Our warehouse moves goods on wheeled carts that staff push by hand over fixed routes. We want a low driverless tug (AGV) that follows floor tape, drives under a cart, couples to it and tows it on the cart's own castors.

1. Tow a 500 kg cart forwards at 45 m/min, with a pull of 350 N at the coupling.
2. Fit under our carts: 400 mm clear height, 480 mm between the castors, 1,600 mm of length.
3. Couple to the socket plate on each cart's centre line. It is 120 mm wide, lies 350 to 370 mm above the floor and takes a 25 mm pin. Coupling or uncoupling may take 3 s. If the socket is not yet overhead, coupling must finish when it arrives, without straining anything.
4. Follow the 50 mm magnetic tape and RFID markers already laid, with quarter turns down to 700 mm radius. The tail may swing out of its lane by 100 mm at most.
5. Run indoors at 5 to 40 °C on sealed, dusty concrete, with dips and humps of 8 mm.
6. Stop for people and objects before touching them, and cut the drive if it does touch. On an emergency stop or loss of power, halt with a loaded cart within 0.6 m.
7. Work five hours per charge, half the time empty and half towing a rolling cart. Our chargers give 24 V.
8. With a flat battery, it must be possible to free it and push it out of the aisle by hand.
9. Weigh no more than 170 kg, and hang level from the workshop hoist for repairs.
10. We need 200 a year, at a production cost of €6,000 or less each.

The designer's answer:

**1. What the tyres must hold**

The cart takes 350 N. The vehicle needs about 30 N to roll and 60 N to start at 0.4 m/s², so the tyres must grip with 440 N. Polyurethane on clean sealed concrete gives a friction of at least 0.5 (on the brief's dusty floor it has to be measured), so the driven tyres need 880 N on them. This load, more than motor power, shapes the vehicle.

**2. A steered pair ahead of the pin**

Two driven wheels fixed to the body could steer by their speed difference. At mid-length, though, they would take the room of the pin and batteries. On a 700 mm curve the tail corner would run at √(900² + 655²) = 1,113 mm, which is 213 mm outside its lane.

So the pair sits on a swivel 350 mm behind the body's front corners, and fixed rear wheels at 1,160 mm guide the tail. Even turning on the spot, the tail swings out only √(150² + 200²) − 200 = 50 mm. The wheels also turn the swivel: 2 × 16 N m / 0.075 m × 0.13 m = 55 N m, against about 6 N m of tyre scrub. That saves a steering motor and its driver. An encoder reads the angle, and a sleeved peg between two others stops it at ±90°.

**3. Springs press the tyres down, and weight limits the springs**

Rigidly mounted wheels would hang free over an 8 mm dip. The drive unit therefore slides ±10 mm on four 25 mm posts and rocks ±3°.

- Each spring (3.5 mm wire, 51 mm outside, 5 coils) gives 2.85 N/mm × 52.3 mm = 149 N. Four springs and about 306 N of drive unit put 902 N on the tyres.
- Stiffer springs would lift the front castors at full pull. The limit is (1,463 × 607 − 350 × 360 − 60 × 155) / 810 = 929 N.
- The window is thus 880 to 929 N. Two screws set the load on scales.

The frame's thick members lie in its front half for this reason: a 25.4 mm castor seat, a 28.6 × 63.5 mm beam and a 12.7 mm bridge.

The window also picks the batteries. A lithium pack of about 10 kg would replace 25.6 kg of lead standing 356 mm ahead of the rear axle. The limit would fall by 153 × 356 / 810 = 67 N, to 862 N, which is too little. Two 12 V, 40 Ah gel batteries stay, and cost less.

**4. Two motors in 144 mm**

Each gear motor with brake is 140 mm long. End to end they need 280 mm, but the side plates stand 144 mm apart. Widening the unit to suit would put the tyres 446 mm across, wider than the body. So one motor lies ahead of the axle and one behind, each 90 mm from it through a 40/50-tooth pair of module 2.

- Speed: 3,000 / (25 × 1.25) = 96 rpm, or 45 m/min on 150 mm wheels.
- Torque: 440 N × 0.075 m / 2 = 16.5 N m at the start. Each side gives 16 N m rated and 32 N m peak.
- Wheel bearings (6204): with the tyres skidding at a friction of 0.8, the outer one takes 578 N × 96 / 34 = 1,630 N from its tyre and up to 1,030 N from the gear, of 6,550 N static.
- Post bushes: tyres skidding at a friction of 0.8 give 722 × 271 / (55 × 4) = 890 N on each lower bush, of 1,670 N static.

**5. A pin that springs lift and a crank holds down**

An actuator pushing the pin up would stall against a cart whose socket is not yet overhead. Here two springs lift the pin, with 116 N at the bottom and 53 N at the top, and a crank roller only presses it down. The crank can finish its turn while the pin waits.

It needs at most 116 N × 0.0285 m = 3.3 N m of the worm motor's 10 N m. Half a turn at 12 rpm takes 2.5 s. The pin rises 50 mm to 386 mm, right through the socket plate.

The pull goes through two bushes in a turned steel housing into the crossmember. In the pin it causes 350 × 49 / 1,534 = 11 MPa. A polyurethane buffer catches a pin that flies up.

**6. Getting a dead vehicle off its tyres**

The brakes close without power, so the wheels must be lifted. Between bridge and deck there are 75 mm, too few for an upright actuator 130 mm long. It lies flat and turns a lever, whose rollers raise the drive unit's stirrup by 30 mm. The suspension uses up 10 mm, which leaves the tyres 20 mm clear. This takes (4 × 206 + 313) × 99 / 82 = 1,370 N of 2,000 N. A hexagon key through the deck winds it by hand.

**7. Processes for 200 a year**

- Frame: 3 mm S235, laser cut, bent and welded. It needs no tooling, and its weight is useful. Parts that slide into or over it get 0.8 mm of play a side, filled with shims where needed.
- Hood: ABS, vacuum formed with 3° of draft. At 200 a year an injection mould would weigh on the €6,000.
- Side plates, swivel housing and pivot blocks: milled from aluminium bar. Shafts, posts and pin housing: turned steel. Gears: hobbed C45, induction hardened.
- Bought: motors, drivers, wheels, castors, bearings, actuator, scanner, bumper, sensors, batteries and switchgear.

**8. Cables through a turning joint**

Two 8 mm motor cables and one 4 mm tape-sensor cable rise through the hollow kingpin. They fill 36% of its 20 mm bush. They then lie loose in a loop to one gland. The shortest has 530 mm to twist through 90°, or 170°/m, and is rated for 360°/m. The fixed looms run along both walls.

A safety relay drops two contactors and the brake current when the stop button or bumper trips it.

**Making**

1. Laser cut and bend the sheet parts; fit clinch nuts; weld the frame.
2. Face the bridge's four guide seats after welding, so that they lie in one plane; mask them and powder coat.
3. Machine the drive, swivel and pin parts; weld lever and stirrup.
4. Form and trim the hood; bond in its brackets.

**Assembly and service**

1. Fit castors, rear axle and eye bolts to the frame.
2. Build the drive unit on the bench. Strap the frame down, raise the unit into the bridge, and screw each guide housing down where it runs freely.
3. Fit lever, plug, cable loop and actuator.
4. Hang the pin module, add housing and pin, and tighten the bracket where the pin runs freely.
5. Fit batteries, electrics, nose parts and hood.
6. Set the tyre load to 890–920 N on scales; close the deck.

For service, the deck lifts off, the rear axle drops out after two screws, and the drive unit unplugs at the bridge.

**Check against the brief**

1. Speed: met, 45 m/min. Pull: 902 × 0.5 = 451 N against 440 N; to be tested in dust, where under 440 / 929 = 0.47 the nose would need ballast. In an 8 mm dip the tyres keep 811 N, so a full-pull start there needs a friction of 0.54: missed at 0.5, so such starts must keep to (405 − 380) / 149 = 0.17 m/s².
2. Envelope: met on a level floor. Height 350 of 400 mm over the mode knob, width 418 of 480 mm over the hood, length 1,436 of 1,600 mm over the isolator handle. Missed on humps: the display, 11 mm under the socket plate, can lose 8 mm to a hump under the castors and up to 8 mm to dips under the cart, so hood and display must be lowered. A towed cart can turn on the single pin until its castors meet the side walls, about 40 mm away when straight; their push in curves has to be worked out and tested.
3. Coupling: met by calculation, 2.5 s, if the pin is released under the socket plate. Released before it, the raised pin would strike the plate's edge, so the controller must time it by the cart sensor.
4. Tail swing: met to the outside, 50 mm at most. Missed to the inside: the rear axle cuts a 700 mm quarter turn by about 330 mm, by estimate, so that room must be kept clear. Steered rear wheels would need another motor and driver; can the buyer give that room at every quarter turn instead? Tape and markers: sensor and reader are fitted; which markers are laid, the buyer must tell. Quarter turns: about 51° of steer by estimate; to be tested. Beyond about 59° a full pull lifts one side, so the controller must start gently there.
5. Unevenness: met for single dips and humps, with ±10 mm of travel. Missed with the castors on a hump and the tyres in a dip, or the reverse: 8 × 810 / 1,025 + 8 = 14 mm, so the stirrup's slots and the posts must be longer, and the stirrup and its hanger screws must sit higher. A bumper 12 mm over the floor would keep about 2 mm with the castors in an 8 mm dip, and a hump right after the dip would strike it. Dip and hump take 10 + 8 mm, and a hump under the rear wheels tips the nose down by 2 mm more, so the lower edges of bumper, carrier and wall toes lie at 22 mm. The scanner bracket leaves no room above, so the bumper is 33 mm high. A full pull on an 8 mm hump lifts the castors for a moment; the effect on steering and scanner has to be worked out. Dust and temperature: to be tested.
6. Emergency stop: 184 J / 451 N = 0.41 m plus reaction time; to be tested. Stopping before contact: to be tested for objects and missed for people, since it relies on the scanner and controller, not on a safety-rated channel. A safety-rated scanner acting on the safety relay must take over; it is bigger and dearer, so its room and cost have to be worked out. Touch cuts the drive only at the bumper, 22 to 55 mm above the floor. Flatter things pass under it, as it must clear the humps: missed; can the buyer keep them off the route? Higher up this is missed too. Contact edges on the same relay must cover the nose above it, clear of the scanner's view, and the side walls; their places have to be worked out with the new scanner. The bumper leads the scanner guards by only 20 mm, so it cannot prevent a hard knock; the new scanner's field must therefore outreach the stopping distance and, in quarter turns, take in the room into which the tail cuts.
7. Endurance: 40 Ah × 0.75 / 5 A = 6 h, but not shown: the 5 A assume 2.5 A running empty, where logic takes up to 2.2 A and rolling 0.9 A before losses. The mean current has to be worked out anew; to be tested.
8. Freeing by hand: met with no cart coupled, tyres 20 mm clear, or about 16 mm with the longer slots of point 5. Missed under a coupled cart: the key must reach 120 mm down and the gap above the deck is 70 mm, so the cart must first come off the pin: lifted by 36 mm, or rolled away while the pin is pressed down against about 100 N of spring, if the cart lets a hand or rod reach it. A latching hand pull at the tail must draw the pin down, against up to 116 N, so that the cart rolls off; its way past the batteries has to be worked out.
9. Mass: the planning figure was 130 kg, but the pieces sum to about 149 kg with cables. That is under 170 kg; confirm on scales. The eye bolts stand within about 3 mm of the calculated centre of gravity; level hanging is to be tested.
10. Cost: not costed; bought parts have to be quoted and made ones reckoned. Self-steering wheels, lead batteries, untooled sheet and the formed hood serve it; the safety-rated scanner works against it.

Other trade-offs: at full pull the castors keep only about 21 N. The cable loop has about 1 mm to spare at full lock with full droop or lift, so its way must be changed. If the leads of pin motor and lift could be crossed, a command to the pin might raise the braked tyres off the floor. The lift's plug therefore has pins where every other plug on the control board has sleeves, and fits no other socket.

I have yet to put the changes to the cable loop and under points 2, 5, 6 and 8 into the model that follows. They hold up its release, and so do the buyer's answers under points 4 and 6.

design.py (build123d, millimetres) builds the pieces and their assembly, and ends with product, the parts list, where each made piece names the folder of its shop programs. Part 1 of 6:

FILE: design.py
"""Low-profile tunnel AGV: it follows floor tape, drives under a cart and tows it by a rising pin.

x runs across, y backwards from the body's front corners, z up. Left and right are as seen from the front.
"""
import math

from build123d import *


# Materials, stock sheet and plate
S235, S355, DC01, DX51D, C45 = "mild steel S235", "structural steel S355", "steel DC01", "galvanised steel DX51D", "steel C45"
AL6061, AL5052, STAINLESS, SHAFT_STEEL = "aluminium 6061-T6", "aluminium 5052-H32", "stainless steel 304", "hardened shaft steel"
GA20, GA16, GA14, GA13, GA11 = 0.91, 1.52, 1.9, 2.28, 3.04
PLATE_5, PLATE_6, PLATE_8, PLATE_10, PLATE_13, PLATE_25 = 4.76, 6.35, 7.94, 9.53, 12.7, 25.4
CLEAR = {3: 3.4, 4: 4.5, 5: 5.5, 6: 6.6, 8: 9}  # clearance holes, ISO 273
CLINCH = {5: 6.4, 6: 8.7}  # holes for self-clinching nuts
COUNTERBORE, SHOULDER_TAP = 10.5, 13  # for the head of an M6 cap screw; thread depth for an M6 shoulder screw
PITCH = {3: 0.5, 4: 0.7, 5: 0.8, 6: 1, 8: 1.25, 10: 1.5, 25: 1.5}

# Body
HALF, LENGTH, DECK, SKIRT = 200, 1310, 330, 35
INSIDE = HALF - GA11
SIDE_PLAY = 0.8  # between each wall and what slides into or over the welded frame: room for coat, bends and welds
INSERT_HALF, FASCIA_HALF = INSIDE - SIDE_PLAY, HALF + SIDE_PLAY + GA14
SHIM, SHIM_SLOT, SHIM_BACK = (24, 35), 8.5, 9  # slotted shims fill that play at tray, fascia and rear axle; elsewhere a long tab or the wall's free end springs
RAIL, RAIL_W = DECK - PLATE_5, 25  # the walls' top flanges, on which the deck lies
WALL_FRONT, WALL_BROW, WALL_NOTCH = 18, 244, (320, 312)
FOOT_Z, FOOT_TOP, FOOT_LEN, FOOT_RAKE = 22, 56, 66, 6
HOOD_SCREWS = [(52, 219), (215, 256)]  # y, z
FASCIA_SCREW = (52, 199)
APRON_SCREWS = [(84, 109), (84, 70)]
TRAY_SCREWS = [(115, 122), (115, 104)]
FOOT_SCREWS = [(35, 46), (35, 31)]
DECK_HALF, DECK_FRONT, DECK_SEAM, DECK_GAP = 196, 353, 660, 0.6
DECK_SCREW_X, FRONT_DECK_YS, REAR_DECK_YS = 184, (380, 506, 632), (690, 887, 1084, 1281)
PROP_X, PROP_Y, PROP_H = 80, 590, 40  # two screws beside the pin, on standoffs

# Frame inside
BULKHEAD_YS, BULKHEAD_LIP, BULKHEAD_HALF, BULKHEAD_NOTCH = (670, 938), 25, 168, 316
DUCT_X, DUCT_Z, DUCT_D, DUCT_BORE = 176, 294, 35, 28  # the looms run under the rails, clear of the batteries' way out
NOSE_WALL_Y, NOSE_WALL_TOP, NOSE_DUCT_X, NOSE_DUCT_Z = 152, 236, 160, 208
WELD_LIP = 10  # thick plate is milled down to 8 over this width, where it is welded to a wall
CASTOR_X, CASTOR_Y, CASTOR_TAP = 125, 105, 14
SEAT_TONGUE, SEAT_HALF, SEAT_HORN, SEAT_YS = 120, 185, 155, (62, 130, 160, 230)  # half widths; its front, the horns' front, its back, the horns' back
BEAM, BEAM_Z, BEAM_TAP = (350, 28.575, 63.5), 64, 13  # of flat bar 1 1/8 x 2 1/2 inch
REAR_Y, REAR_BAR, REAR_TAP, REAR_FLOOR_Z = 1160, 19.05, 18, 150  # the rear wheels stand close to the walls, on a through axle
VENT_L, VENT_W, VENT_PITCH, VENT_AT = 80, 5, 12, (-100, 245)
ISOLATOR_AT, CHARGE_AT, RELEASE_AT, DEVICE_HOLE = (20, 262), (100, 262), (150, 262), 22.3  # x, z on the rear wall
ISOLATOR, ISOLATOR_PLATE, ISOLATOR_HOLES, CHARGE_DEEP = (58, 58, 48), (64, 64, 6), 48, 32
STRAP_Z = 55  # screw of the earthing strap

# Hood
HOOD_TOP, HOOD_RIM, HOOD_HALF, HOOD_NOSE, HOOD_BACK = 337, 240, 209, -55, 351
HOOD_WALL, HOOD_DRAFT = 3.7, 3  # the wall is what is left of sheet 5
HOOD_EDGE = 7  # the radius over which hot sheet draws without thinning
RIM_KNEE, RIM_RISE = 70, 15  # the lower edge is level up to this y, then rises at this angle
CHEEK_X, CHEEK_ANGLE = 90, 20
SHOULDER_Y, SHOULDER_SLOPE = 280, 10
WEDGE_BROW, WEDGE_TAIL, WEDGE_FLANK, WEDGE_CHIN = (81, 50, 337), (92, 285, 337), (108, 35, 294), (88, -53, 284)
DISPLAY_Y, DISPLAY_FACE, DISPLAY_BODY, DISPLAY_CORNER, DISPLAY_DEEP, DISPLAY_SCREW_X = 170, (140, 130), (126, 116), 4, 30, 40
CLAMP_HALF, CLAMP_L, TRIM_CROWN, TRIM_SQUEEZE = 69, 60, 6, 1.5  # the display's clamp and its sponge trims
CONTROL_X = 147  # the controls' places below are measured up the shoulder's slope from its crest
BUTTON_VS = [-244 + 30 * i for i in range(5)]
KEY_V, SOCKET_V = -76, -22
RESET_V, BEACON_V, STOP_V, MODE_V = -232, -186, -134, -58
BUTTON_STRIP = (32, 158)
HOOD_BRACKET_VS, HOOD_BRACKET_W, HOOD_BRACKET_FOOT = (-250, -30), 28, [(20, 208), (70, 208), (100, 244), (235, 244), (247, 254), (300, 254)]

# Nose
FASCIA_Z, FASCIA_TAB, FASCIA_CORNER, FASCIA_ANGLE, FASCIA_R = (128, 243), 66, -4, 16.5, 660
GRILLE_Z, GRILLE_HOLE, GRILLE_RINGS = 163, 2, ((13, 16), (7, 8))
BEZEL_Z, BEZEL_T, BEZEL_ARC, SPUR_W, SPUR_TOP = 218, 3, 16.6, 6, 236  # arcs are degrees from the centre line
BEZEL_H, STRIP_H, STRIP_ARC, STRIP_LEAD_ARC = 14, 4, (2.5, 15.9), 3.2
LENS_ARC, LENS_T = 10.4, 2
LENS_OUTLINE = [(74, 201), (-74, 199), (-65, 187), (-49, 186), (-39, 190), (31, 185), (40, 180), (60, 181)]
LENS_WINDOW = [(64, 198), (-64, 196), (-62, 192), (-38, 193), (32, 188), (58, 185)]
APRON_Y, APRON_Z, APRON_TAB = 12, (61, 127), 95
SHELF_Z, SHELF_HALF, SHELF_WAIST = 58.5, 80, -36
GUARD_HALF, GUARD_FRONT, GUARD_R, GUARD_ZS = 42, -76, 12, (91, 120)
SCANNER_W, SCANNER_Y, SCANNER_H = 62, -35, 62
SCANNER_SCREW_X, SCANNER_SCREW_ZS = 59, (76, 113)
SCANNER_FIX, SCANNER_LEAD_Z = [(-20, 80), (20, 80), (0, 112)], 94
BUMPER_Z, BUMPER_DEEP, BUMPER_ROUND = (22, 55), 40, 13  # high enough for a hump right after a dip
BUMPER_END, BUMPER_SEAM, BUMPER_END_SCREWS = 6, 0.8, [(-27, 45), (-27, 32)]  # its end caps; y, z of their screws
CARRIER_Z, CARRIER_TAB, CARRIER_CORNER, CARRIER_ANGLE, CARRIER_R = 22, 52, -2, 28, 380  # the bumper leads the guards by 20
BUMPER_SCREW_ARCS, BUMPER_SCREW_Z, BUMPER_LEAD_ARC = (-22, -7, 7, 22), 38, -14
CAP_BACK, EAR_X, EAR_Y, EAR_R = 8, 184, -20, 13
ANTENNA_H = 175

# Nose tray and boards
TRAY_Z, TRAY_HALF, TRAY_YS, TRAY_TOP, TRAY_LEG = 134, 188, (22, 145), 210, (24, 94)
TRAY_DUCT = (-150, 52)
BOARD_AT, BOARD_SIZE, BOARD_T, BOARD_POST = (-15, 90), (210, 100), 1.6, 8
BOARD_HOLES = [(-100, -45), (-100, 45), (0, -33), (0, 33), (100, -45), (100, 45)]
PORT_Y = 43  # the board's sockets: x along its rear and its front edge
REAR_PORTS = {"supply": -89, "trunk": -75, "safety": -51, "cart": -30.5, "pin switches": -18, "crank sensors": -4, "tape": 11, "encoder": 26, "brakes": 39,
              "motor feed": 55, "pin motor": 71, "lift": 84}
FRONT_PORTS = {"left lamp": -90, "left strip": -80, "bumper": -70, "scanner": -53, "reader": -33, "left panel": -11, "speaker": 9, "display": 21, "right panel": 35,
               "stop": 51.5, "radio": 68, "right strip": 80, "right lamp": 89}
PANEL_PITCH = 2  # of the JST PH sockets for the hood's two panels
LAMP_AT, LAMP_SIZE, LAMP_HOLES, LAMP_POST, LAMP_PORT = (118, 192), (130, 26), 120, 6, (0, 8)
RADIO_AT, RADIO = (140, 90), (56, 70, 24)
READER_Y, READER, READER_HOLES, READER_POST = 105, (70, 70, 22), 56, 40

# Drive frame, about the swivel axis
SWIVEL_Y, AXLE_Z, TRACK, WHEEL_D, WHEEL_W = 350, 75, 260, 150, 50
WHEEL_RIM, WHEEL_HUB = 126, 45
CHEEK_IN, CHEEK_T, CHEEK_H, CHEEK_L = 72, 12.7, 95.25, 270  # side plates, of flat bar 1/2 x 3 3/4 inch
CHEEK_OUT, CHEEK_LOW, CHEEK_HIGH = CHEEK_IN + CHEEK_T, AXLE_Z - CHEEK_H / 2, AXLE_Z + CHEEK_H / 2
CHEEK_SCREW_YS, CHEEK_END_ZS, CHEEK_TAP, CHEEK_END_TAP = (-110, -42, 42, 110), (58, 76), 13, 9
TOP_PLATE, BASE_Z, BASE_L = CHEEK_HIGH + PLATE_6, CHEEK_LOW - PLATE_6, 240
MODULE, PINION_TEETH, GEAR_TEETH, BACKLASH, GEARHEAD = 2, 40, 50, 0.1, 25
MOTOR_Y = MODULE * (PINION_TEETH + GEAR_TEETH) / 2
MOTOR_FLANGE, MOTOR_PCD, MOTOR_PILOT, MOTOR_SHAFT, MOTOR_COLLAR = 90, 104, 60, 15, 14
GEARHEAD_L, MOTOR_D, MOTOR_L, BRAKE_D, BRAKE_L = 50, 86, 60, 68, 30
GEAR_X, GEAR_W, PINION_W, GEAR_HUB, GEAR_NOSE = 87, 16, 18, 36, (28, 1)  # the nose bears on the bearing's inner ring
AXLE_D, AXLE_SHOULDER, AXLE_X, AXLE_SPAN = 20, 26, 27, 20
AXLE_BEARING, SWIVEL_BEARING = (20, 47, 14), (40, 68, 15)  # ISO 15: 6204 and 6008
HUB_BORE, HOUSING_BORE = AXLE_BEARING[1], SWIVEL_BEARING[1]  # H7 seats: the outer rings slide in by hand, only the inner rings are pressed
HUB_X, HUB_D, HUB_SPIGOT, HUB_SPIGOT_L, HUB_LIP, HUB_PCD, HUB_SINK = 22, 78, 52, 6, 40, 65, 6.5
CIRCLIP_GROOVE = (49.5, 1.85)  # DIN 472, 47
GEAR_SEAT = AXLE_X + 2 * AXLE_BEARING[2] + AXLE_SPAN
WHEEL_X = (TRACK - WHEEL_W) / 2
AXLE_END = WHEEL_X + WHEEL_HUB - 1
AXLE_KEYS, MOTOR_KEY = ((91, 20), (127, 32)), (95, 16)  # x and length; DIN 6885 A, 6 x 6 and 5 x 5
GEAR_GUARD_YS, GEAR_GUARD_X, GEAR_GUARD_LOW, GEAR_GUARD_SCREWS = (-56, 60, 137), (85.5, 104, 113), 29, [(66, 62), (66, 92)]
PAN_LEGS, PAN_SCREWS = (107, 10), [(64, -14), (64, 14)]
TAPE_SENSOR, TAPE_Z, TAPE_SCREW_X, TAPE_LEAD_X = (165, 30, 25), 25, 60, 46
TOP_GROMMET, TAPE_SLEEVE = 28, 8  # the hole under the kingpin; the sleeve on the sensor's lead

# Rocker and swivel
BLOCK_L, BLOCK_T, BLOCK_H, BLOCK_AXIS, BLOCK_HOLES, BLOCK_SINK = 44, 15.875, 31.75, 18, 28, 8
ROCKER_Z, ROCK, END_PLAY = TOP_PLATE + BLOCK_AXIS, 3, 0.1
KING_FOOT_D, KING_FLATS, KING_BORE, KING_SHOULDER, KING_STUB = 76, 60, 22, 47, 30
KING_LOW, KING_FOOT_TOP, KING_TOP = TOP_PLATE + 2, 161, 244
CARRIAGE_Z, CARRIAGE_SIZE, CARRIAGE_HOLE = 165, (254, 172), 62
CARRIAGE_TOP = CARRIAGE_Z + PLATE_8
KING_SPACER, KING_THREAD, KING_NUT_H = 10, 12, 11
KING_NUT_Z = CARRIAGE_TOP + 2 * SWIVEL_BEARING[2] + KING_SPACER
HOUSING, HOUSING_BOLTS, HOUSING_PINS, PIN_HOLE = (101.6, 88.9, 53), (78, 68), [(-42, 20), (42, -20)], (5, 13)
HOUSING_TOP = CARRIAGE_TOP + HOUSING[2]
HANGER_HOLE = SHOULDER_TAP + 1.5 * PITCH[6]  # flat-bottomed: 2.3 of wall is left to the bearing seat
ENCODER_D, ENCODER_H, ENCODER_HOLES, ENCODER_COLLAR = 76, 12, 88, 6
STOP_R, PEG_D, PEG_L, PEG_TAP, SLEEVE_D, STEER = 85, 20, 24, 16, 28, 90  # a sleeved peg on the top plate meets two under the carriage
STOP_ANGLE = math.radians(STEER) + 2 * math.asin((PEG_D + SLEEVE_D) / 4 / STOP_R)
FIXED_PEGS = [(s * STOP_R * math.sin(STOP_ANGLE), STOP_R * math.cos(STOP_ANGLE)) for s in (1, -1)]

# Suspension and lift
BRIDGE_Z, BRIDGE_YS = 237, (-95, 165)
BRIDGE_TOP = BRIDGE_Z + PLATE_13
POSTS, POST_D, POST_L, POST_SPIGOT = (200, 116), 25, 130, (12, 7)  # right through both bushes, even at full droop
POST_SEAT_D, POST_SEAT = 56, 7.5  # spot faces, milled to one plane, this high over the carriage's underside
POST_Z = CARRIAGE_Z + POST_SEAT
BALL_BUSH_D, BALL_BUSH_L, BALL_BUSH_GRIP = 35, 40, 0.04  # ISO 10285, compact series: KH 2540, pressed into an H7 bore
GUIDE_D, GUIDE_ZS = 42, (196, 291)  # a bush in each end takes the wheels' pull as a couple
GUIDE_FLANGE, GUIDE_FLATS, GUIDE_FLANGE_T, GUIDE_PCD = 66, 50, 8, 54
GUIDE_SEAT_D, GUIDE_SEAT = 68, 12  # spot faces, milled to one plane after welding, this high over the bridge's underside
GUIDE_Z = BRIDGE_Z + GUIDE_SEAT
GUIDE_FLOAT = 1  # play in the bridge's holes: each housing finds its post before it is screwed down
SPRING_D, SPRING_WIRE, SPRING_COILS, SPRING_FREE = 51, 3.5, 5, 107  # at the rated pull the tyres grip and the castors stay on the floor
PRELOAD_SET, PRELOAD_SCREW, SPRING_PLATE_W = 5, 35, 56  # a screw holds each side's spring plate this far under the bridge
SPRING_PLATE_Z = BRIDGE_Z - PRELOAD_SET - PLATE_5
TRAVEL, ACTUATOR_STROKE = 10, 25
STIRRUP_IN, STIRRUP_YS, STIRRUP_ZS, STIRRUP_PLAY, HANGER_Z = 53, (-48, 22), (185, 282), 0.5, 205
STIRRUP_OUT = STIRRUP_IN + PLATE_6
TIE_YS, TIE_Z = (-44, -24), 272  # ahead of the kingpin, so that the motor cables rise freely
FOLLOWER_D, FOLLOWER_RACE, FOLLOWER_W, FOLLOWER_SIDE, FOLLOWER_STUD, FOLLOWER_THREAD = 19, 12, 11, 0.6, (8, 20), 10  # cam follower KR 19
FOLLOWER_WINDOW = (28, FOLLOWER_D + 0.3)  # level, so that the rollers push the stirrup straight up
LEVER_Z, LEVER_ARM, LEVER_CRANK, LEVER_D, LEVER_XS, LEVER_HUB = BRIDGE_TOP + BLOCK_AXIS, 99, 82, 19.05, (-126, 169), 32
LEVER_Y, ARM_X, ARM_END, ARM_DIP = SWIVEL_Y + 97, 62, 22, 3  # at rest the arms point so many degrees down
LEVER_SWING = 2 * math.degrees(math.asin(ACTUATOR_STROKE / 2 / LEVER_CRANK))
FOLLOWER_Y, FOLLOWER_Z = LEVER_Y - LEVER_ARM * math.cos(math.radians(ARM_DIP)), LEVER_Z - LEVER_ARM * math.sin(math.radians(ARM_DIP))
LIFT = LEVER_Z + LEVER_ARM * math.sin(math.radians(LEVER_SWING - ARM_DIP)) - FOLLOWER_Z
LIFT_X, FORK_GAP, CLEVIS_D = 150, 21, 6
LIFT_Y = LEVER_Y + ACTUATOR_STROKE / 2
LIFT_Z = LEVER_Z - LEVER_CRANK * math.cos(math.radians(LEVER_SWING / 2))
CRANK_WINDOW = ((130, 169), (70, 126))
CONNECTOR_Y, CONNECTOR, CONNECTOR_HOOD, CONNECTOR_INSERT = 142, (60, 34, 24), (56, 34, 44), (48, 22, 10)  # the drive unit's socket and plug
GLAND_D, GLAND_THREAD, GLAND_FLATS, GLAND_H = 25, 9, 30, 30  # EN 62444, M25 x 1.5, in the left end of the plug's hood
MOTOR_CABLES, TAPE_CABLE = [(8, 4.5, -2), (8, -4.5, -2)], (4, 0, 4)  # through kingpin and gland: diameter, place aside and up in the bundle
LOOP_X, LOOP_YS, LOOP_END, LOOP_SLANT = -148, (90, 164), -74, 45  # their service loop over the bridge: far side, way out and back, last bend, angle to the gland
LOOP_RS, LOOP_ARCH = (40, 32), 15  # its bends near the kingpin and near the plug; its rise over lever arm and guide housing

# Tow pin
PIN_Y, PIN_D, PIN_TOP, PIN_STROKE = 580, 25, 336, 50
FLANGE_D, FLANGE_T, FLANGE_SPIGOT, FLANGE_PCD = 100, 5, (44, 4), 80
# Pin module, about the pin's axis
CROSS_TOP, CROSS_YS = RAIL - PROP_H, (-45, 55)
CROSS_Z = CROSS_TOP - PLATE_8
EYE_X, EYE_Y = 112, -25  # lifting eyes, over the centre of gravity
PIN_HOUSING_D, PIN_HOUSING_BORE, PIN_HOUSING_ZS, PIN_HOUSING_FLANGE, PIN_HOUSING_PCD = 40, 26, (180, 320), (68, 9), 56
PIN_BRACKET_IN, PIN_BRACKET_YS, PIN_CHEEK_Y, PIN_CHEEK_ZS, PIN_TOP_HALF = 50, (-35, 43), -25, (63, 266), 44
PIN_BRACKET_BOLTS, CLIP_Y = (70, 48), -30
PIN_BRACKET_SET = 3  # slots let the bracket be set this far forward or back, to line its guide slots up with the pin
PIN_BLOCK, PIN_BLOCK_YS, PIN_BLOCK_Z, PIN_FLOOR = (63.5, 25.4), (-25, 25), 80, 8
PIN_GUIDE_Z = PIN_BLOCK_Z + PIN_BLOCK[1] / 2
PIN_SPARE = 0.3  # the slots end this far beyond the crank's throw, so that the crank can't bind
PIN_OVERRUN = 7  # the roller rises this far clear of the block: a pin that flies up lands on its buffer alone
BUFFER_D, BUFFER_H, BUFFER_FLAT, BUFFER_GRIP = 40, 25, 10, 0.4  # polyurethane of 80 Shore A: 3.5 J squeeze it about 4; its flat passes the roller
LEDGE_Y, LEDGE_RELIEF = BUFFER_FLAT + 0.2, 32  # a ledge on the block keeps the buffer from turning
ROLLER, ROLLER_SPACER = (5, 16, 5), 3  # ISO 15: 625
CRANK_R, CRANK_HUB, CRANK_GAP, CRANK_FLAG = (PIN_STROKE + PIN_OVERRUN) / 2, 28, 6.5, (45, 10)
SENSOR, SENSOR_GAP = (8, 30), 1  # inductive
CRANK_SENSOR_R, PIN_SENSOR_AT = 40, (-17, 149)  # one at each dead centre; y, z of one that sees the raised block's side
CRANK_Z = PIN_BLOCK_Z + PIN_BLOCK[1] + ROLLER[1] / 2 + CRANK_R
ANCHOR_ZS, PULL_X, PULL_D, PULL_WIRE, PULL_COILS, PULL_FREE = (256, 244, 232), 69.5, 24, 2, 24, 82
SWITCH, SWITCH_HOLES, SWITCH_PLUNGER = (27.8, 15.9, 10.3), (22.2, 10.3), (6.3, 10.75)  # V3 case
SWITCH_PRESS, SWITCH_TRAVEL, SWITCH_SET = 1.8, 2.2, 5.5  # it trips at 1.2; wide holes let it be set 1.25 either way
CART_SENSOR_AT = (-122, 20)

# Batteries and power electrics
BATTERY, BATTERY_GAP, BATTERY_POLES = (165, 197, 170), 4, (62, 72)  # the gap lies round and between the blocks, which are sold within 2 of size
TRAY_PAD, TRAY_PAD_Z = (80, 20, 6), 16  # foam, squeezed into that gap
BATTERY_Y = sum(BULKHEAD_YS) / 2
BATTERY_Z = SKIRT + GA11 + GA16
BATTERY_TRAY, HOLD_W, HOLD_SPOTS, HOLD_H = (252, 30), 50, [(0, -112), (0, 112)], 180
HOLD_PAD, BAY_VENTS = (50, 160, 15), (190, 234)  # the pad is squeezed to 10
BAR_Z, MAIN_FUSE_Y = BATTERY_Z + HOLD_H, 20
PANEL_Y, PANEL_SIZE, PANEL_HOLES, PANEL_POST = 1120, (326, 310), (306, 290), 20
UNIT_EAR, UNIT_EAR_T = 7, 3  # each unit has a foot with a hole this far beyond each end
TERMINAL_W, TERMINAL_H, TERMINAL_PITCH = 16, 6, 8
DRIVER, DRIVERS = (110, 72, 40), [(70, 1022), (70, 1105)]
CONTACTOR, CONTACTORS = (44, 40, 58), [(30, 1180), (115, 1180)]
FUSE, LOGIC_FUSE_AT, MOTOR_FUSE_AT = (56, 24, 26), (-100, 1240), (-8, 1240)
BUSBAR, BUSBAR_AT = (60, 44, 30), (-65, 1180)
SAFETY_RELAY, SAFETY_RELAY_AT = (90, 23, 100), (-88, 1022)
CONVERTER, CONVERTER_AT = (100, 66, 32), (-85, 1100)

# Swivel castor, as sold
CASTOR_D = 75  # wheel diameter
CASTOR_W = 25  # tread width
CASTOR_H = 100  # total height, floor to plate top
CASTOR_PL = 77  # plate length
CASTOR_PW = 67  # plate width
CASTOR_PT = 2.5  # plate thickness
CASTOR_HX = 61.5  # bolt holes apart, along the plate's length
CASTOR_HY = 51.5  # bolt holes apart, along its width
CASTOR_HOLE = 8.2  # bolt hole
CASTOR_OFF = 30  # axle behind the swivel axis
CASTOR_HUB = 32  # hub length, between the fork's legs
CASTOR_AXLE = 8  # axle bolt
CASTOR_T = 2.5  # fork sheet thickness
CASTOR_RACE = 50  # diameter of the swivel bearing
CASTOR_RH = 9  # height of the swivel bearing

# Rear wheel, as sold
REAR_D = 125  # wheel diameter
REAR_W = 36  # tread width
REAR_HUB = (42, 40)  # hub diameter and length
REAR_SLEEVE = (21, 44)  # diameter and length of the bearings' inner rings with their distance tube
REAR_BORE = 15  # axle bore
REAR_RIM = 92  # inside diameter of the tread ring
REAR_ROUND = 0.22  # rounding of the tread's edges, as a share of its width

# Lift actuator, as sold
ACTUATOR_RET = 130  # pin to pin, drawn in; with the stroke added when out
ACTUATOR_PIN = 6.4  # pin holes
ACTUATOR_LUG = 20  # rear eye's width and thickness
ACTUATOR_SLOT = 0  # slot across both eyes for a flat tab, 0 in solid eyes that go inside a fork
ACTUATOR_ROD = 20  # rod diameter, also the front eye's thickness
ACTUATOR_TUBE = 33  # tube diameter
ACTUATOR_MOTOR = 38  # motor diameter
ACTUATOR_OFF = 38  # tube's axis to motor's axis
ACTUATOR_CAN = 58  # motor length above the gearbox
ACTUATOR_GEAR = 30  # gearbox height
ACTUATOR_HAND = 24  # from the rear pin to the hexagon socket by which it is wound without power

# Worm gear motor, as sold
WORM_BOX_L = 80  # gearbox length
WORM_BOX_W = 56  # gearbox width
WORM_BOX_H = 44  # gearbox height
WORM_END = 27  # from the shaft to the gearbox's far end
WORM_MOTOR = 42  # motor diameter
WORM_MOTOR_L = 70  # motor length
WORM_SHAFT = 12  # output shaft's diameter
WORM_OUT = 16  # shaft beyond the mounting face
WORM_KEY = (10.5, 10)  # place and length of its key, DIN 6885 A, 4 x 4
WORM_BOSS = 18  # diameter of the bush round the shaft
WORM_BOSS_H = 1  # height of that bush
WORM_HX = 48  # fixing holes, along the gearbox
WORM_HY = 44  # fixing holes, across
WORM_SCREW = 4  # fixing thread, metric coarse
WORM_DEEP = 6  # depth of the thread

# The pin's plain bushes, as sold
LINER_OD = 28  # housing bore
LINER_GRIP = 0.06  # oversize of the bush
LINER_L = 21.5  # length in all, flange included
LINER_FLANGE = 35  # flange diameter
LINER_WALL = 1.5  # wall and flange thickness

# Eye bolt DIN 580, as sold
EYE_D = 8  # thread
EYE_L = 13  # thread length below the collar
EYE_COLLAR = (20, 6)  # collar diameter and height
EYE_RING = (36, 20)  # ring, outer and inner diameter

# Speaker, as sold
SPEAKER_SHEET = 0.8  # flange thickness
SPEAKER_W = 40  # frame's width, both ways
SPEAKER_DEEP = 18  # depth behind the flange
SPEAKER_CUT = 37  # cut-out
SPEAKER_PITCH = 33  # between the screw holes, both ways
SPEAKER_HOLE = 3.2  # screw hole
SPEAKER_TRAY = 8  # basket depth
SPEAKER_MAG = 30  # magnet diameter
SPEAKER_MAG_T = 6  # magnet thickness
SPEAKER_MAG_ID = 14  # magnet's hole
SPEAKER_PLATE = 2  # thickness of each steel plate at the magnet

# Pivot bush, as sold
PIVOT_BORE = 12  # shaft diameter
PIVOT_OD = 14  # housing bore
PIVOT_GRIP = 0.04  # oversize of the bush
PIVOT_L = 15  # length in all, flange included
PIVOT_FLANGE = 20  # flange diameter
PIVOT_T = 1  # flange thickness
PIVOT_CH = 0.8  # length of the lead-in outside

# Wiper, as sold
WIPER_OD, WIPER_H, WIPER_GRIP = 33, 5, 0.1  # its seat, and the oversize of its rim
WIPER_LIP = 0.5  # how far the pin spreads its lip

# Loom clip, as sold
CLIP_D = 25  # diameter of the cable or bundle that it holds
CLIP_W = 12  # width of the band
CLIP_T = 1.4  # thickness of the band
CLIP_BEND = 1  # inner radius of the upper leg's bend
CLIP_HOLE = 5.3  # screw hole
CLIP_HX = 20.5  # from the cable's axis to the screw
CLIP_END = 26.5  # from the cable's axis to the legs' end
CLIP_LEGS = 2 * CLIP_T + 0.2  # over both legs

LOW = (Align.CENTER, Align.CENTER, Align.MIN)
CUT = Mode.SUBTRACT
CENTRE = [(0, 0)]
SIDES = (1, -1)
FRONT_ON = Plane(origin=(0, 0, 0), x_dir=(0, 0, 1), z_dir=(0, 1, 0))  # z, x on the sketch; +y out of it
SHOULDER = Plane((0, SHOULDER_Y, HOOD_TOP)).rotated((SHOULDER_SLOPE, 0, 0))
REAR_FLOOR = REAR_FLOOR_Z + GA11
REAR_X, REAR_AXIS = INSERT_HALF - REAR_SLEEVE[1] / 2, (REAR_Y, REAR_D / 2)
BUFFER_Z = PIN_HOUSING_ZS[0] - LINER_WALL - PIN_STROKE - BUFFER_H  # at full stroke it meets the lower bush's flange
HAND_DRIVE = (LIFT_X, LIFT_Y + ACTUATOR_RET - ACTUATOR_HAND - PIN_Y)
PANEL_TOP = REAR_FLOOR + PANEL_POST + PLATE_5


def tan(angle):
    return math.tan(math.radians(angle))


def grid(w, h, at=(0, 0)):
    return [(at[0] + i * w / 2, at[1] + j * h / 2) for i in SIDES for j in SIDES]


def circle(d, count, start=45):
    return [(d / 2 * math.cos(a := math.radians(start + 360 * i / count)), d / 2 * math.sin(a)) for i in range(count)]


def moved(spots, by):
    return [(x + by[0], y + by[1]) for x, y in spots]


def pair(x, y):
    return [(x, y), (-x, y)]


def boss(d, low, high, spots=CENTRE, plane=Plane.XY, mode=Mode.ADD):
    """Cylinders on a plane's spots, from low to high above it."""
    with Locations(*[plane.location * Pos(u, v, low) for u, v in spots]):
        Cylinder(d / 2, high - low, align=LOW, mode=mode)


def holes(d, low, high, spots=CENTRE, plane=Plane.XY):
    boss(d, low, high, spots, plane, CUT)


def tapped(d, depth, spots, plane):
    """Blind threaded holes in a face: the thread to its depth, then the tap drill and its point."""
    core, end = (d - PITCH[d]) / 2, depth + 2 * PITCH[d]
    holes(d, -depth, 0, spots, plane)
    holes(2 * core, -end, 0, spots, plane)
    with Locations(*[plane.location * Pos(u, v, -end) * Rot(180, 0, 0) for u, v in spots]):
        Cone(core, 0, core / tan(59), align=LOW, mode=CUT)


def countersunk(d, top, spots):
    """Through holes for ISO 10642 screws."""
    with Locations(*[(u, v, top) for u, v in spots]):
        CounterSinkHole(CLEAR[d] / 2, 1.12 * d, counter_sink_angle=90)


def slab(xs, ys, zs, mode=Mode.ADD):
    with Locations((sum(xs) / 2, sum(ys) / 2, sum(zs) / 2)):
        Box(abs(xs[1] - xs[0]), abs(ys[1] - ys[0]), abs(zs[1] - zs[0]), mode=mode)


def outline(points, plane=Plane.XY, radius=0):
    with BuildSketch(plane) as sketch:
        Polygon(*points, align=None)
        if radius:
            fillet(sketch.vertices(), radius)
    return sketch.sketch


def rounded(size, radius, plane=Plane.XY, at=(0, 0)):
    with BuildSketch(plane) as sketch:
        with Locations(at):
            RectangleRounded(size[0], size[1], radius)
    return sketch.sketch


def slots(length, width, spots, plane=Plane.XY, turn=0):
    with BuildSketch(plane) as sketch:
        with Locations(*spots):
            SlotOverall(length, width, rotation=turn)
    return sketch.sketch


def bent(points, t, plane, radii=None):
    """Section of a bent sheet: one face follows the points and the metal lies left of them. Inside radius t."""
    ways = [(Vector(b) - Vector(a)).normalized() for a, b in zip(points, points[1:])]
    turns = [a.cross(b).Z > 0 for a, b in zip(ways, ways[1:])]
    near = radii or [2 * t if left else t for left in turns]
    far = [r - t if left else r + t for r, left in zip(near, turns)]
    across = [Vector(-w.Y, w.X) for w in ways]
    mitres = [across[0], *[(a + b) / (1 + a.dot(b)) for a, b in zip(across, across[1:])], across[-1]]
    other = [Vector(p) + m * t for p, m in zip(points, mitres)]
    with BuildSketch(plane) as sketch:
        with BuildLine():
            FilletPolyline(*points, radius=near)
            FilletPolyline(*other, radius=far)
            Line(points[0], other[0])
            Line(points[-1], other[-1])
        make_face()
    return sketch.sketch


def turned(points):
    """A piece of revolution about z, from its (radius, z) section."""
    with BuildPart() as piece:
        revolve(outline(points, Plane.XZ), Axis.Z)
    return piece.part


def bow(half, corner, angle, tab):
    """Plan of a bowed panel with two side tabs, before its bends are rounded."""
    return [(-half, tab), (-half, corner), (0, corner - half * tan(angle)), (half, corner), (half, tab)]


def bow_centre(half, corner, angle, radius):
    return corner - half * tan(angle) + radius / math.cos(math.radians(angle))


FASCIA_CENTRE = bow_centre(FASCIA_HALF, FASCIA_CORNER, FASCIA_ANGLE, FASCIA_R)
CARRIER_CENTRE = bow_centre(INSERT_HALF, CARRIER_CORNER, CARRIER_ANGLE, CARRIER_R)


def on_bow(centre, radius, arc):
    """The plane that touches a bowed face so many degrees right of the centre line: across, up, and outward."""
    out = Vector(0, -1, 0).rotate(Axis.Z, arc)
    return Plane(Vector(0, centre, 0) + out * radius, x_dir=Vector(1, 0, 0).rotate(Axis.Z, arc), z_dir=out)


def band(zs, arcs, t, mode=Mode.ADD):
    """A strip t thick that lies on the fascia."""
    start = Plane((0, FASCIA_CENTRE, 0), x_dir=Vector(0, -1, 0).rotate(Axis.Z, arcs[0]), z_dir=Vector(-1, 0, 0).rotate(Axis.Z, arcs[0]))
    section = outline([(FASCIA_R, zs[0]), (FASCIA_R + t, zs[0]), (FASCIA_R + t, zs[1]), (FASCIA_R, zs[1])], start)
    revolve(section, Axis((0, FASCIA_CENTRE, 0), (0, 0, 1)), arcs[1] - arcs[0], mode=mode)


def across(x, y, z, way=1):
    """A place whose z points along x."""
    return Location((x, y, z), (0, 90 * way, 0))


def along(x, y, z, way=1):
    """A place whose z points along y."""
    return Location((x, y, z), (-90 * way, 0, 0))


def under(x, y, z):
    """A place whose z points down."""
    return Location((x, y, z), (180, 0, 0))


# ---- Outside


def make_right_wall():
    knee = (RIM_KNEE, WALL_BROW)
    edge = [(0, FOOT_Z), (FOOT_LEN, FOOT_Z), (FOOT_LEN + FOOT_RAKE, SKIRT), (LENGTH, SKIRT), (LENGTH, DECK), (DECK_FRONT, DECK),
            (DECK_FRONT, WALL_NOTCH[1]), WALL_NOTCH, knee, (WALL_FRONT, WALL_BROW), (WALL_FRONT, FOOT_TOP), (0, FOOT_TOP)]
    with BuildPart() as wall:
        extrude(bent([(0, 0), (0, RAIL), (-RAIL_W, RAIL)], GA11, Plane.XZ), LENGTH, dir=(0, 1, 0))
        extrude(outline(edge, Plane.YZ, 3), 2 * RAIL_W, both=True, mode=Mode.INTERSECT)
        holes(CLEAR[5], -GA11, 0, HOOD_SCREWS + APRON_SCREWS + TRAY_SCREWS + FOOT_SCREWS, Plane.YZ)
        holes(CLINCH[5], -GA11, 0, [FASCIA_SCREW], Plane.YZ)
        holes(CLEAR[8], -GA11, 0, [REAR_AXIS], Plane.YZ)
        holes(CLINCH[5], RAIL - GA11, RAIL, [(DECK_SCREW_X - HALF, y) for y in FRONT_DECK_YS + REAR_DECK_YS])
        slab((-RAIL_W, LEVER_BLOCK_XS[1] + BLOCK_T / 2 + 1.5 - HALF), (LEVER_Y - BLOCK_L / 2 - 3, LEVER_Y + BLOCK_L / 2 + 3), (RAIL - GA11, RAIL), CUT)  # passes the lever
    return wall.part


def make_left_wall():
    with BuildPart() as wall:
        add(make_right_wall())
        mirror(about=Plane.YZ, mode=Mode.REPLACE)
    return wall.part


def deck_plate(front, back, screw_ys):
    with BuildPart() as deck:
        extrude(rounded((2 * DECK_HALF, back - front), 3, at=(0, (front + back) / 2)), PLATE_5)
        countersunk(5, PLATE_5, [p for y in screw_ys for p in pair(DECK_SCREW_X, y)])
    return deck.part


def make_front_deck():
    with BuildPart() as deck:
        add(deck_plate(DECK_FRONT - PIN_Y, DECK_SEAM - PIN_Y, [y - PIN_Y for y in FRONT_DECK_YS]))
        holes(FLANGE_SPIGOT[0] + 0.5, 0, PLATE_5)
        holes(4, 0, PLATE_5, circle(FLANGE_PCD, 4))
        holes(CLEAR[6], 0, PLATE_5, pair(PROP_X, PROP_Y - PIN_Y))
        holes(8, 0, PLATE_5, [CART_SENSOR_AT])  # the cart sensor's window
        holes(8, 0, PLATE_5, [HAND_DRIVE])  # a hexagon key through here winds the drive unit up
    return deck.part


def make_rear_deck():
    return deck_plate(DECK_GAP, LENGTH - DECK_SEAM, [y - DECK_SEAM for y in REAR_DECK_YS])


def facet(a, b, c):
    normal = (Vector(b) - Vector(a)).cross(Vector(c) - Vector(a))
    return Vector(a), normal if normal.Z > 0 else -normal


def both_sides(point, normal):
    return [(Vector(s * point.X, point.Y, point.Z), Vector(s * normal.X, normal.Y, normal.Z)) for s in SIDES]


def faceted(faces, inset):
    """The body within the faces, each a point and its outward normal, with its edges rounded."""
    floor = HOOD_RIM - 40
    with BuildPart() as body:
        slab((-2 * HALF, 2 * HALF), (-HALF, 2 * HOOD_BACK), (floor, 2 * HOOD_TOP))
        for point, normal in faces:
            split(bisect_by=Plane(point - normal.normalized() * inset, z_dir=normal), keep=Keep.BOTTOM)
        fillet([e for e in body.edges() if e.center().Z > floor + 1], HOOD_EDGE - inset)
    return body.part


def hood_form(inset):
    """The hood as a solid: sloping shoulders, and a faceted wedge between them."""
    lean = Vector(0, 0, tan(HOOD_DRAFT))
    top = (Vector(0, 0, HOOD_TOP), Vector(0, 0, 1))
    nose = [(Vector(0, HOOD_NOSE, HOOD_RIM), Vector(0, -1, 0) + lean),
            *both_sides(Vector(CHEEK_X, HOOD_NOSE, HOOD_RIM), Vector(0, -1, 0).rotate(Axis.Z, CHEEK_ANGLE) + lean)]
    shoulders = [top, *nose, *both_sides(Vector(HOOD_HALF, 0, HOOD_RIM), Vector(1, 0, 0) + lean),
                 (Vector(0, HOOD_BACK, WALL_NOTCH[1]), Vector(0, 1, 0) + lean), (SHOULDER.origin, SHOULDER.z_dir)]
    wedge = [top, *nose, (Vector(0, WALL_NOTCH[0], 0), Vector(0, 1, 0)), facet(WEDGE_BROW, (0, *WEDGE_BROW[1:]), WEDGE_CHIN),
             *both_sides(*facet(WEDGE_BROW, WEDGE_TAIL, WEDGE_FLANK)), *both_sides(*facet(WEDGE_BROW, WEDGE_FLANK, WEDGE_CHIN))]
    with BuildPart() as form:
        add(faceted(shoulders, inset))
        add(faceted(wedge, inset))
    return form.part


def below_rim(reach):
    """All that lies under the hood's lower edge, out to reach beyond it."""
    front, back, floor = HOOD_NOSE - reach, HOOD_BACK + reach, HOOD_RIM - 50
    edge = [(front, floor), (back, floor), (back, HOOD_RIM + (back - RIM_KNEE) * tan(RIM_RISE)), (RIM_KNEE, HOOD_RIM), (front, HOOD_RIM)]
    with BuildPart() as base:
        extrude(outline(edge, Plane.YZ), HOOD_HALF + reach, both=True)
    return base.part


HOOD_HOLES = {19.5: [(-CONTROL_X, v) for v in BUTTON_VS], 16.5: [(-CONTROL_X, SOCKET_V)],
              22.5: [(-CONTROL_X, KEY_V)] + [(CONTROL_X, v) for v in (RESET_V, BEACON_V, STOP_V, MODE_V)]}
DISPLAY_CUTOUT = (DISPLAY_BODY[0] + 2, DISPLAY_BODY[1] + 2)


def make_hood():
    with BuildPart() as hood:
        add(hood_form(0))
        add(hood_form(HOOD_WALL), mode=CUT)
        add(below_rim(20), mode=CUT)
        extrude(rounded(DISPLAY_CUTOUT, DISPLAY_CORNER, Plane.XY.offset(HOOD_TOP), (0, DISPLAY_Y)), -2 * HOOD_WALL, mode=CUT)
        for d, spots in HOOD_HOLES.items():
            holes(d, -2 * HOOD_WALL, 1, spots, SHOULDER)
    return hood.part


def make_right_hood_bracket():
    section = Plane(SHOULDER.from_local_coords((0, HOOD_BRACKET_VS[0], -HOOD_WALL)), x_dir=(1, 0, 0), z_dir=-SHOULDER.y_dir)
    keep = HOOD_BRACKET_FOOT + [(HOOD_BRACKET_FOOT[-1][0], HOOD_TOP), (HOOD_BRACKET_FOOT[0][0], HOOD_TOP)]
    with BuildPart() as bracket:
        extrude(bent([(INSERT_HALF, -100), (INSERT_HALF, 0), (INSERT_HALF - HOOD_BRACKET_W, 0)], GA13, section), HOOD_BRACKET_VS[1] - HOOD_BRACKET_VS[0], dir=SHOULDER.y_dir)
        extrude(outline(keep, Plane.YZ), HALF, mode=Mode.INTERSECT)
        holes(CLINCH[5], INSERT_HALF - GA13, INSERT_HALF, HOOD_SCREWS, Plane.YZ)
    return bracket.part


def make_left_hood_bracket():
    with BuildPart() as bracket:
        add(make_right_hood_bracket())
        mirror(about=Plane.YZ, mode=Mode.REPLACE)
    return bracket.part


def make_button_strip():
    with BuildPart() as strip:
        extrude(rounded(BUTTON_STRIP, 5), GA20)
        holes(19.2, 0, GA20, [(0, v - BUTTON_VS[2]) for v in BUTTON_VS])
    return strip.part


CLAMP_H = DISPLAY_DEEP - HOOD_WALL - TRIM_CROWN + TRIM_SQUEEZE


def make_clamp_trim():
    """It grips a leg's end, which lies on z = 0."""
    with BuildPart() as trim:
        slab((-4, 4), (-CLAMP_L / 2, CLAMP_L / 2), (-6, TRIM_CROWN))
        slab((-0.6, 0.6), (-CLAMP_L, CLAMP_L), (-6, 0), CUT)
    return trim.part


def make_display_clamp():
    half, high = CLAMP_HALF, CLAMP_H
    with BuildPart() as clamp:
        extrude(bent([(-half, high), (-half, -GA16), (half, -GA16), (half, high)], GA16, Plane.XZ), CLAMP_L / 2, both=True)
        holes(CLEAR[4], -GA16, 0, pair(DISPLAY_SCREW_X, 0))
    return clamp.part

def make_fascia():
    plan = bow(FASCIA_HALF, FASCIA_CORNER, FASCIA_ANGLE, FASCIA_TAB)
    with BuildPart() as fascia:
        extrude(bent(plan, GA14, Plane.XY.offset(FASCIA_Z[0]), [7, FASCIA_R, 7]), FASCIA_Z[1] - FASCIA_Z[0], dir=(0, 0, 1))
        grille = CENTRE + [p for r, count in GRILLE_RINGS for p in circle(2 * r, count, 0)]
        holes(GRILLE_HOLE, -5, 1, [(u, GRILLE_Z + v) for u, v in grille], on_bow(FASCIA_CENTRE, FASCIA_R, 0))
        for s in SIDES:
            extrude(outline([(s * u, z) for u, z in LENS_WINDOW], on_bow(FASCIA_CENTRE, FASCIA_R, s * LENS_ARC), 1), 8, both=True, mode=CUT)
            holes(3.5, -5, 1, [(0, BEZEL_Z)], on_bow(FASCIA_CENTRE, FASCIA_R, s * STRIP_LEAD_ARC))
        holes(CLEAR[5], -2 * HALF, 2 * HALF, [HOOD_SCREWS[0], FASCIA_SCREW], Plane.YZ)
    return fascia.part


def make_light_bezel():
    low, high = BEZEL_Z - BEZEL_H / 2, BEZEL_Z + BEZEL_H / 2
    spur = math.degrees(SPUR_W / 2 / FASCIA_R)
    with BuildPart() as bezel:
        band((low, high), (-BEZEL_ARC, BEZEL_ARC), BEZEL_T)
        band((high, SPUR_TOP), (-spur, spur), BEZEL_T)
        for arcs in (STRIP_ARC, (-STRIP_ARC[1], -STRIP_ARC[0])):
            band((BEZEL_Z - STRIP_H / 2, BEZEL_Z + STRIP_H / 2), arcs, BEZEL_T, CUT)
        extrude(outline([(-SPUR_W, low - 1), (SPUR_W, low - 1), (0, low + 5)], on_bow(FASCIA_CENTRE, FASCIA_R, 0)), 8, both=True, mode=CUT)
    return bezel.part


def make_light_strip():
    half = (STRIP_ARC[1] - STRIP_ARC[0]) / 2 - 0.03
    with BuildPart() as strip:
        band((BEZEL_Z - STRIP_H / 2 + 0.2, BEZEL_Z + STRIP_H / 2 - 0.2), (-half, half), BEZEL_T)
    return strip.part


def make_right_lens():
    with BuildPart() as lens:
        band(FASCIA_Z, (0, 2 * LENS_ARC), LENS_T)
        extrude(outline(LENS_OUTLINE, on_bow(FASCIA_CENTRE, FASCIA_R, LENS_ARC), 1), 10, both=True, mode=Mode.INTERSECT)
    return lens.part


def make_left_lens():
    with BuildPart() as lens:
        add(make_right_lens())
        mirror(about=Plane.YZ, mode=Mode.REPLACE)
    return lens.part


SCANNER_SCREWS = [p for z in SCANNER_SCREW_ZS for p in pair(SCANNER_SCREW_X, z)]


def make_apron():
    """The lower fascia."""
    plan = [(-INSERT_HALF, APRON_TAB - APRON_Y), (-INSERT_HALF, 0), (INSERT_HALF, 0), (INSERT_HALF, APRON_TAB - APRON_Y)]
    with BuildPart() as apron:
        extrude(bent(plan, GA13, Plane.XY.offset(APRON_Z[0]), [6, 6]), APRON_Z[1] - APRON_Z[0], dir=(0, 0, 1))
        holes(CLINCH[5], -HALF, HALF, [(y - APRON_Y, z) for y, z in APRON_SCREWS], Plane.YZ)
        holes(CLEAR[5], -GA13, 0, SCANNER_SCREWS, Plane.XZ)
        holes(12, -GA13, 0, SCANNER_FIX + [(0, SCANNER_LEAD_Z)], Plane.XZ)
    return apron.part


def make_scanner_bracket():
    front, waist = GUARD_FRONT - APRON_Y, SHELF_WAIST - APRON_Y
    plan = [(SHELF_HALF, 10), (SHELF_HALF, -16), (GUARD_HALF, waist), (GUARD_HALF, front)]
    with BuildPart() as bracket:
        extrude(bent([(front, SHELF_Z), (0, SHELF_Z), (0, APRON_Z[1])], GA11, Plane.YZ), SHELF_HALF, both=True)
        extrude(outline(plan + [(-x, y) for x, y in plan[::-1]], radius=8), APRON_Z[1], dir=(0, 0, 1), mode=Mode.INTERSECT)
        holes(CLEAR[5], 0, GA11, SCANNER_SCREWS, Plane.XZ)
        holes(CLEAR[4], 0, GA11, SCANNER_FIX, Plane.XZ)
        holes(10, 0, GA11, [(0, SCANNER_LEAD_Z)], Plane.XZ)
    return bracket.part


SCANNER_BACK = APRON_Y - GA11


def make_scanner_guard():
    deep, nose = SCANNER_BACK - GUARD_FRONT, SCANNER_Y - SCANNER_BACK
    with BuildPart() as guard:
        slab((-GUARD_HALF, GUARD_HALF), (-deep, 0), (0, PLATE_6))
        fillet(guard.edges().filter_by(Axis.Z).group_by(Axis.Y)[0], GUARD_R)
        extrude(slots(SCANNER_W + 1 - 2 * nose, SCANNER_W + 1, CENTRE, turn=90), PLATE_6, mode=CUT)
    return guard.part


def make_scanner():
    """Its back lies on y = 0."""
    nose, low = SCANNER_Y - SCANNER_BACK, SHELF_Z + GA11
    with BuildPart() as scanner:
        slab((-SCANNER_W / 2, SCANNER_W / 2), (nose, 0), (low, low + SCANNER_H))
        boss(SCANNER_W, low, low + SCANNER_H, [(0, nose)])
        chamfer(scanner.edges().filter_by(Axis.X).group_by(Axis.Z)[0], GA11)
        holes(4, 0, 8, SCANNER_FIX, Plane.XZ)
    return scanner.part


def make_bumper_carrier():
    plan = bow(INSERT_HALF, CARRIER_CORNER, CARRIER_ANGLE, CARRIER_TAB)
    with BuildPart() as carrier:
        extrude(bent(plan, GA11, Plane.XY.offset(CARRIER_Z), [2 * GA11, CARRIER_R, 2 * GA11]), BUMPER_Z[1] - CARRIER_Z, dir=(0, 0, 1))
        holes(CLINCH[5], -HALF, HALF, FOOT_SCREWS, Plane.YZ)
        for arc in BUMPER_SCREW_ARCS + (BUMPER_LEAD_ARC,):
            holes(8 if arc == BUMPER_LEAD_ARC else CLEAR[6], -5, 1, [(0, BUMPER_SCREW_Z)], on_bow(CARRIER_CENTRE, CARRIER_R, arc))
    return carrier.part


def make_bumper_cap():
    with BuildPart() as cap:
        boss(2 * (CARRIER_R + 3), 0, GA13, [(0, CARRIER_CENTRE)])
        slab((-INSERT_HALF, INSERT_HALF), (-HALF, CAP_BACK), (0, GA13), Mode.INTERSECT)
        extrude(slots(2 * EAR_R + CAP_BACK - EAR_Y, 2 * (INSERT_HALF - EAR_X) - 2, pair(EAR_X, (EAR_Y + CAP_BACK) / 2), turn=90), GA13)
        slab((-HALF, HALF), (CAP_BACK, HALF), (0, GA13), CUT)
        holes(CLEAR[6], 0, GA13, pair(EAR_X, EAR_Y))
    return cap.part


def bumper_bow(xs, inset=0):
    """The bumper's right half between two values of x, inset under its skin."""
    with BuildPart() as body:
        with BuildSketch(Plane.YZ) as section:
            with Locations((CARRIER_CENTRE - CARRIER_R, BUMPER_Z[0] + inset)):
                Rectangle(BUMPER_DEEP - inset, BUMPER_Z[1] - BUMPER_Z[0] - 2 * inset, align=(Align.MAX, Align.MIN))
            fillet(section.vertices().group_by(Axis.X)[0], BUMPER_ROUND - inset)
        revolve(axis=Axis((0, CARRIER_CENTRE, 0), (0, 0, 1)), revolution_arc=35)
        slab(xs, (-HALF, HALF), (0, DECK), Mode.INTERSECT)
    return body.part


def make_bumper():
    cap = HALF - BUMPER_END
    with BuildPart() as bumper:
        add([bumper_bow((0, cap - BUMPER_SEAM)), bumper_bow((cap - BUMPER_SEAM, cap), BUMPER_SEAM), bumper_bow((cap, HALF))])
        holes(4, HALF - 10, HALF, BUMPER_END_SCREWS, Plane.YZ)
        mirror(about=Plane.YZ)
        extrude(bent(bow(INSERT_HALF, CARRIER_CORNER, CARRIER_ANGLE, CARRIER_TAB), GA11, Plane.XY, [2 * GA11, CARRIER_R, 2 * GA11]), DECK, dir=(0, 0, 1), mode=CUT)
        slab((-HALF, HALF), (CARRIER_CORNER - 1, HALF), (0, DECK), CUT)
        for arc in BUMPER_SCREW_ARCS:
            holes(6, -1, 12, [(0, BUMPER_SCREW_Z)], on_bow(CARRIER_CENTRE, CARRIER_R, arc))
        holes(6, BUMPER_Z[1] - 12, BUMPER_Z[1], pair(EAR_X, EAR_Y))
    return bumper.part


def make_antenna():
    """Foot, rubber boot, whip with a loading coil, and an M6 stud."""
    return turned([(0, -10), (3, -10), (3, 0), (12, 0), (12, 5), (5, 12), (3.5, 16), (2.5, 42), (0.9, 44), (0.9, 100), (2.8, 102), (2.8, 116),
                   (0.9, 118), (0.9, ANTENNA_H - 8), (1.8, ANTENNA_H - 7), (1.8, ANTENNA_H), (0, ANTENNA_H)])


def make_display():
    with BuildPart() as display:
        extrude(rounded(DISPLAY_FACE, 6), 2)
        chamfer(display.edges().group_by(Axis.Z)[-1], 1)
        extrude(rounded((DISPLAY_BODY[0] - 8, DISPLAY_BODY[1] - 22), 1, Plane.XY.offset(2)), -0.5, mode=CUT)
        extrude(rounded(DISPLAY_BODY, DISPLAY_CORNER), -DISPLAY_DEEP)
        holes(4, -DISPLAY_DEEP, 9 - DISPLAY_DEEP, pair(DISPLAY_SCREW_X, 0))
    return display.part


CONTROL_DEEP = 47


def panel_device(barrel, head, deep=CONTROL_DEEP):
    """A control for a round panel hole: a threaded barrel under a head, given as its (radius, z) section."""
    return turned([(0, -deep), (barrel / 2 - 1.5, -deep), (barrel / 2 - 1.5, -16), (barrel / 2, -16), (barrel / 2, 0), *head])


def make_button():
    return panel_device(19, [(11, 0), (11, 1), (10, 2), (7.6, 2), (7.6, 1), (7.2, 1), (7.2, 2.5), (0, 2.5)])


def make_key_switch():
    with BuildPart() as switch:
        add(panel_device(22, [(14, 0), (14, 9), (12, 12), (8, 12), (8, 13), (0, 13)]))
        slab((-1, 1), (-4, 4), (6, 13), CUT)
    return switch.part


def make_pendant_socket():
    return panel_device(16, [(10.5, 0), (10.5, 3), (9.5, 4), (0, 4)])


def make_reset_button():
    return panel_device(22, [(14.5, 0), (14.5, 5), (13, 7), (11, 7), (11, 5), (10.5, 5), (10.5, 8), (0, 8)])


def make_beacon():
    with BuildPart() as lamp:
        add(panel_device(22, [(13.5, 0), (13.5, 4), (12, 4), (12, 14), (0, 14)]))
        fillet(lamp.edges().group_by(Axis.Z)[-1], 7)
    return lamp.part


def make_mode_knob():
    with BuildPart() as knob:
        add(panel_device(22, [(14.5, 0), (14.5, 4), (13.5, 5), (13, 19), (11.5, 21), (0, 21)]))
        holes(3, 8, 21, circle(28, 12))
    return knob.part


def make_stop_body():
    return panel_device(22, [(14.5, 0), (14.5, 10), (8.1, 10), (8.1, -2), (0, -2)])


def make_stop_head():
    with BuildPart() as head:
        boss(40, 15, 32)
        fillet(head.edges().group_by(Axis.Z)[-1], 7)
        boss(16, 3, 15)
    return head.part


ISOLATOR_BOLTS = grid(ISOLATOR_HOLES, ISOLATOR_HOLES)


def make_isolator():
    """The body lies behind the wall, under z = 0; its shaft reaches through."""
    with BuildPart() as switch:
        extrude(rounded(ISOLATOR, 6), -ISOLATOR[2])
        holes(4, -12, 0, ISOLATOR_BOLTS)
        slab((-3, 3), (-3, 3), (0, 16))
    return switch.part
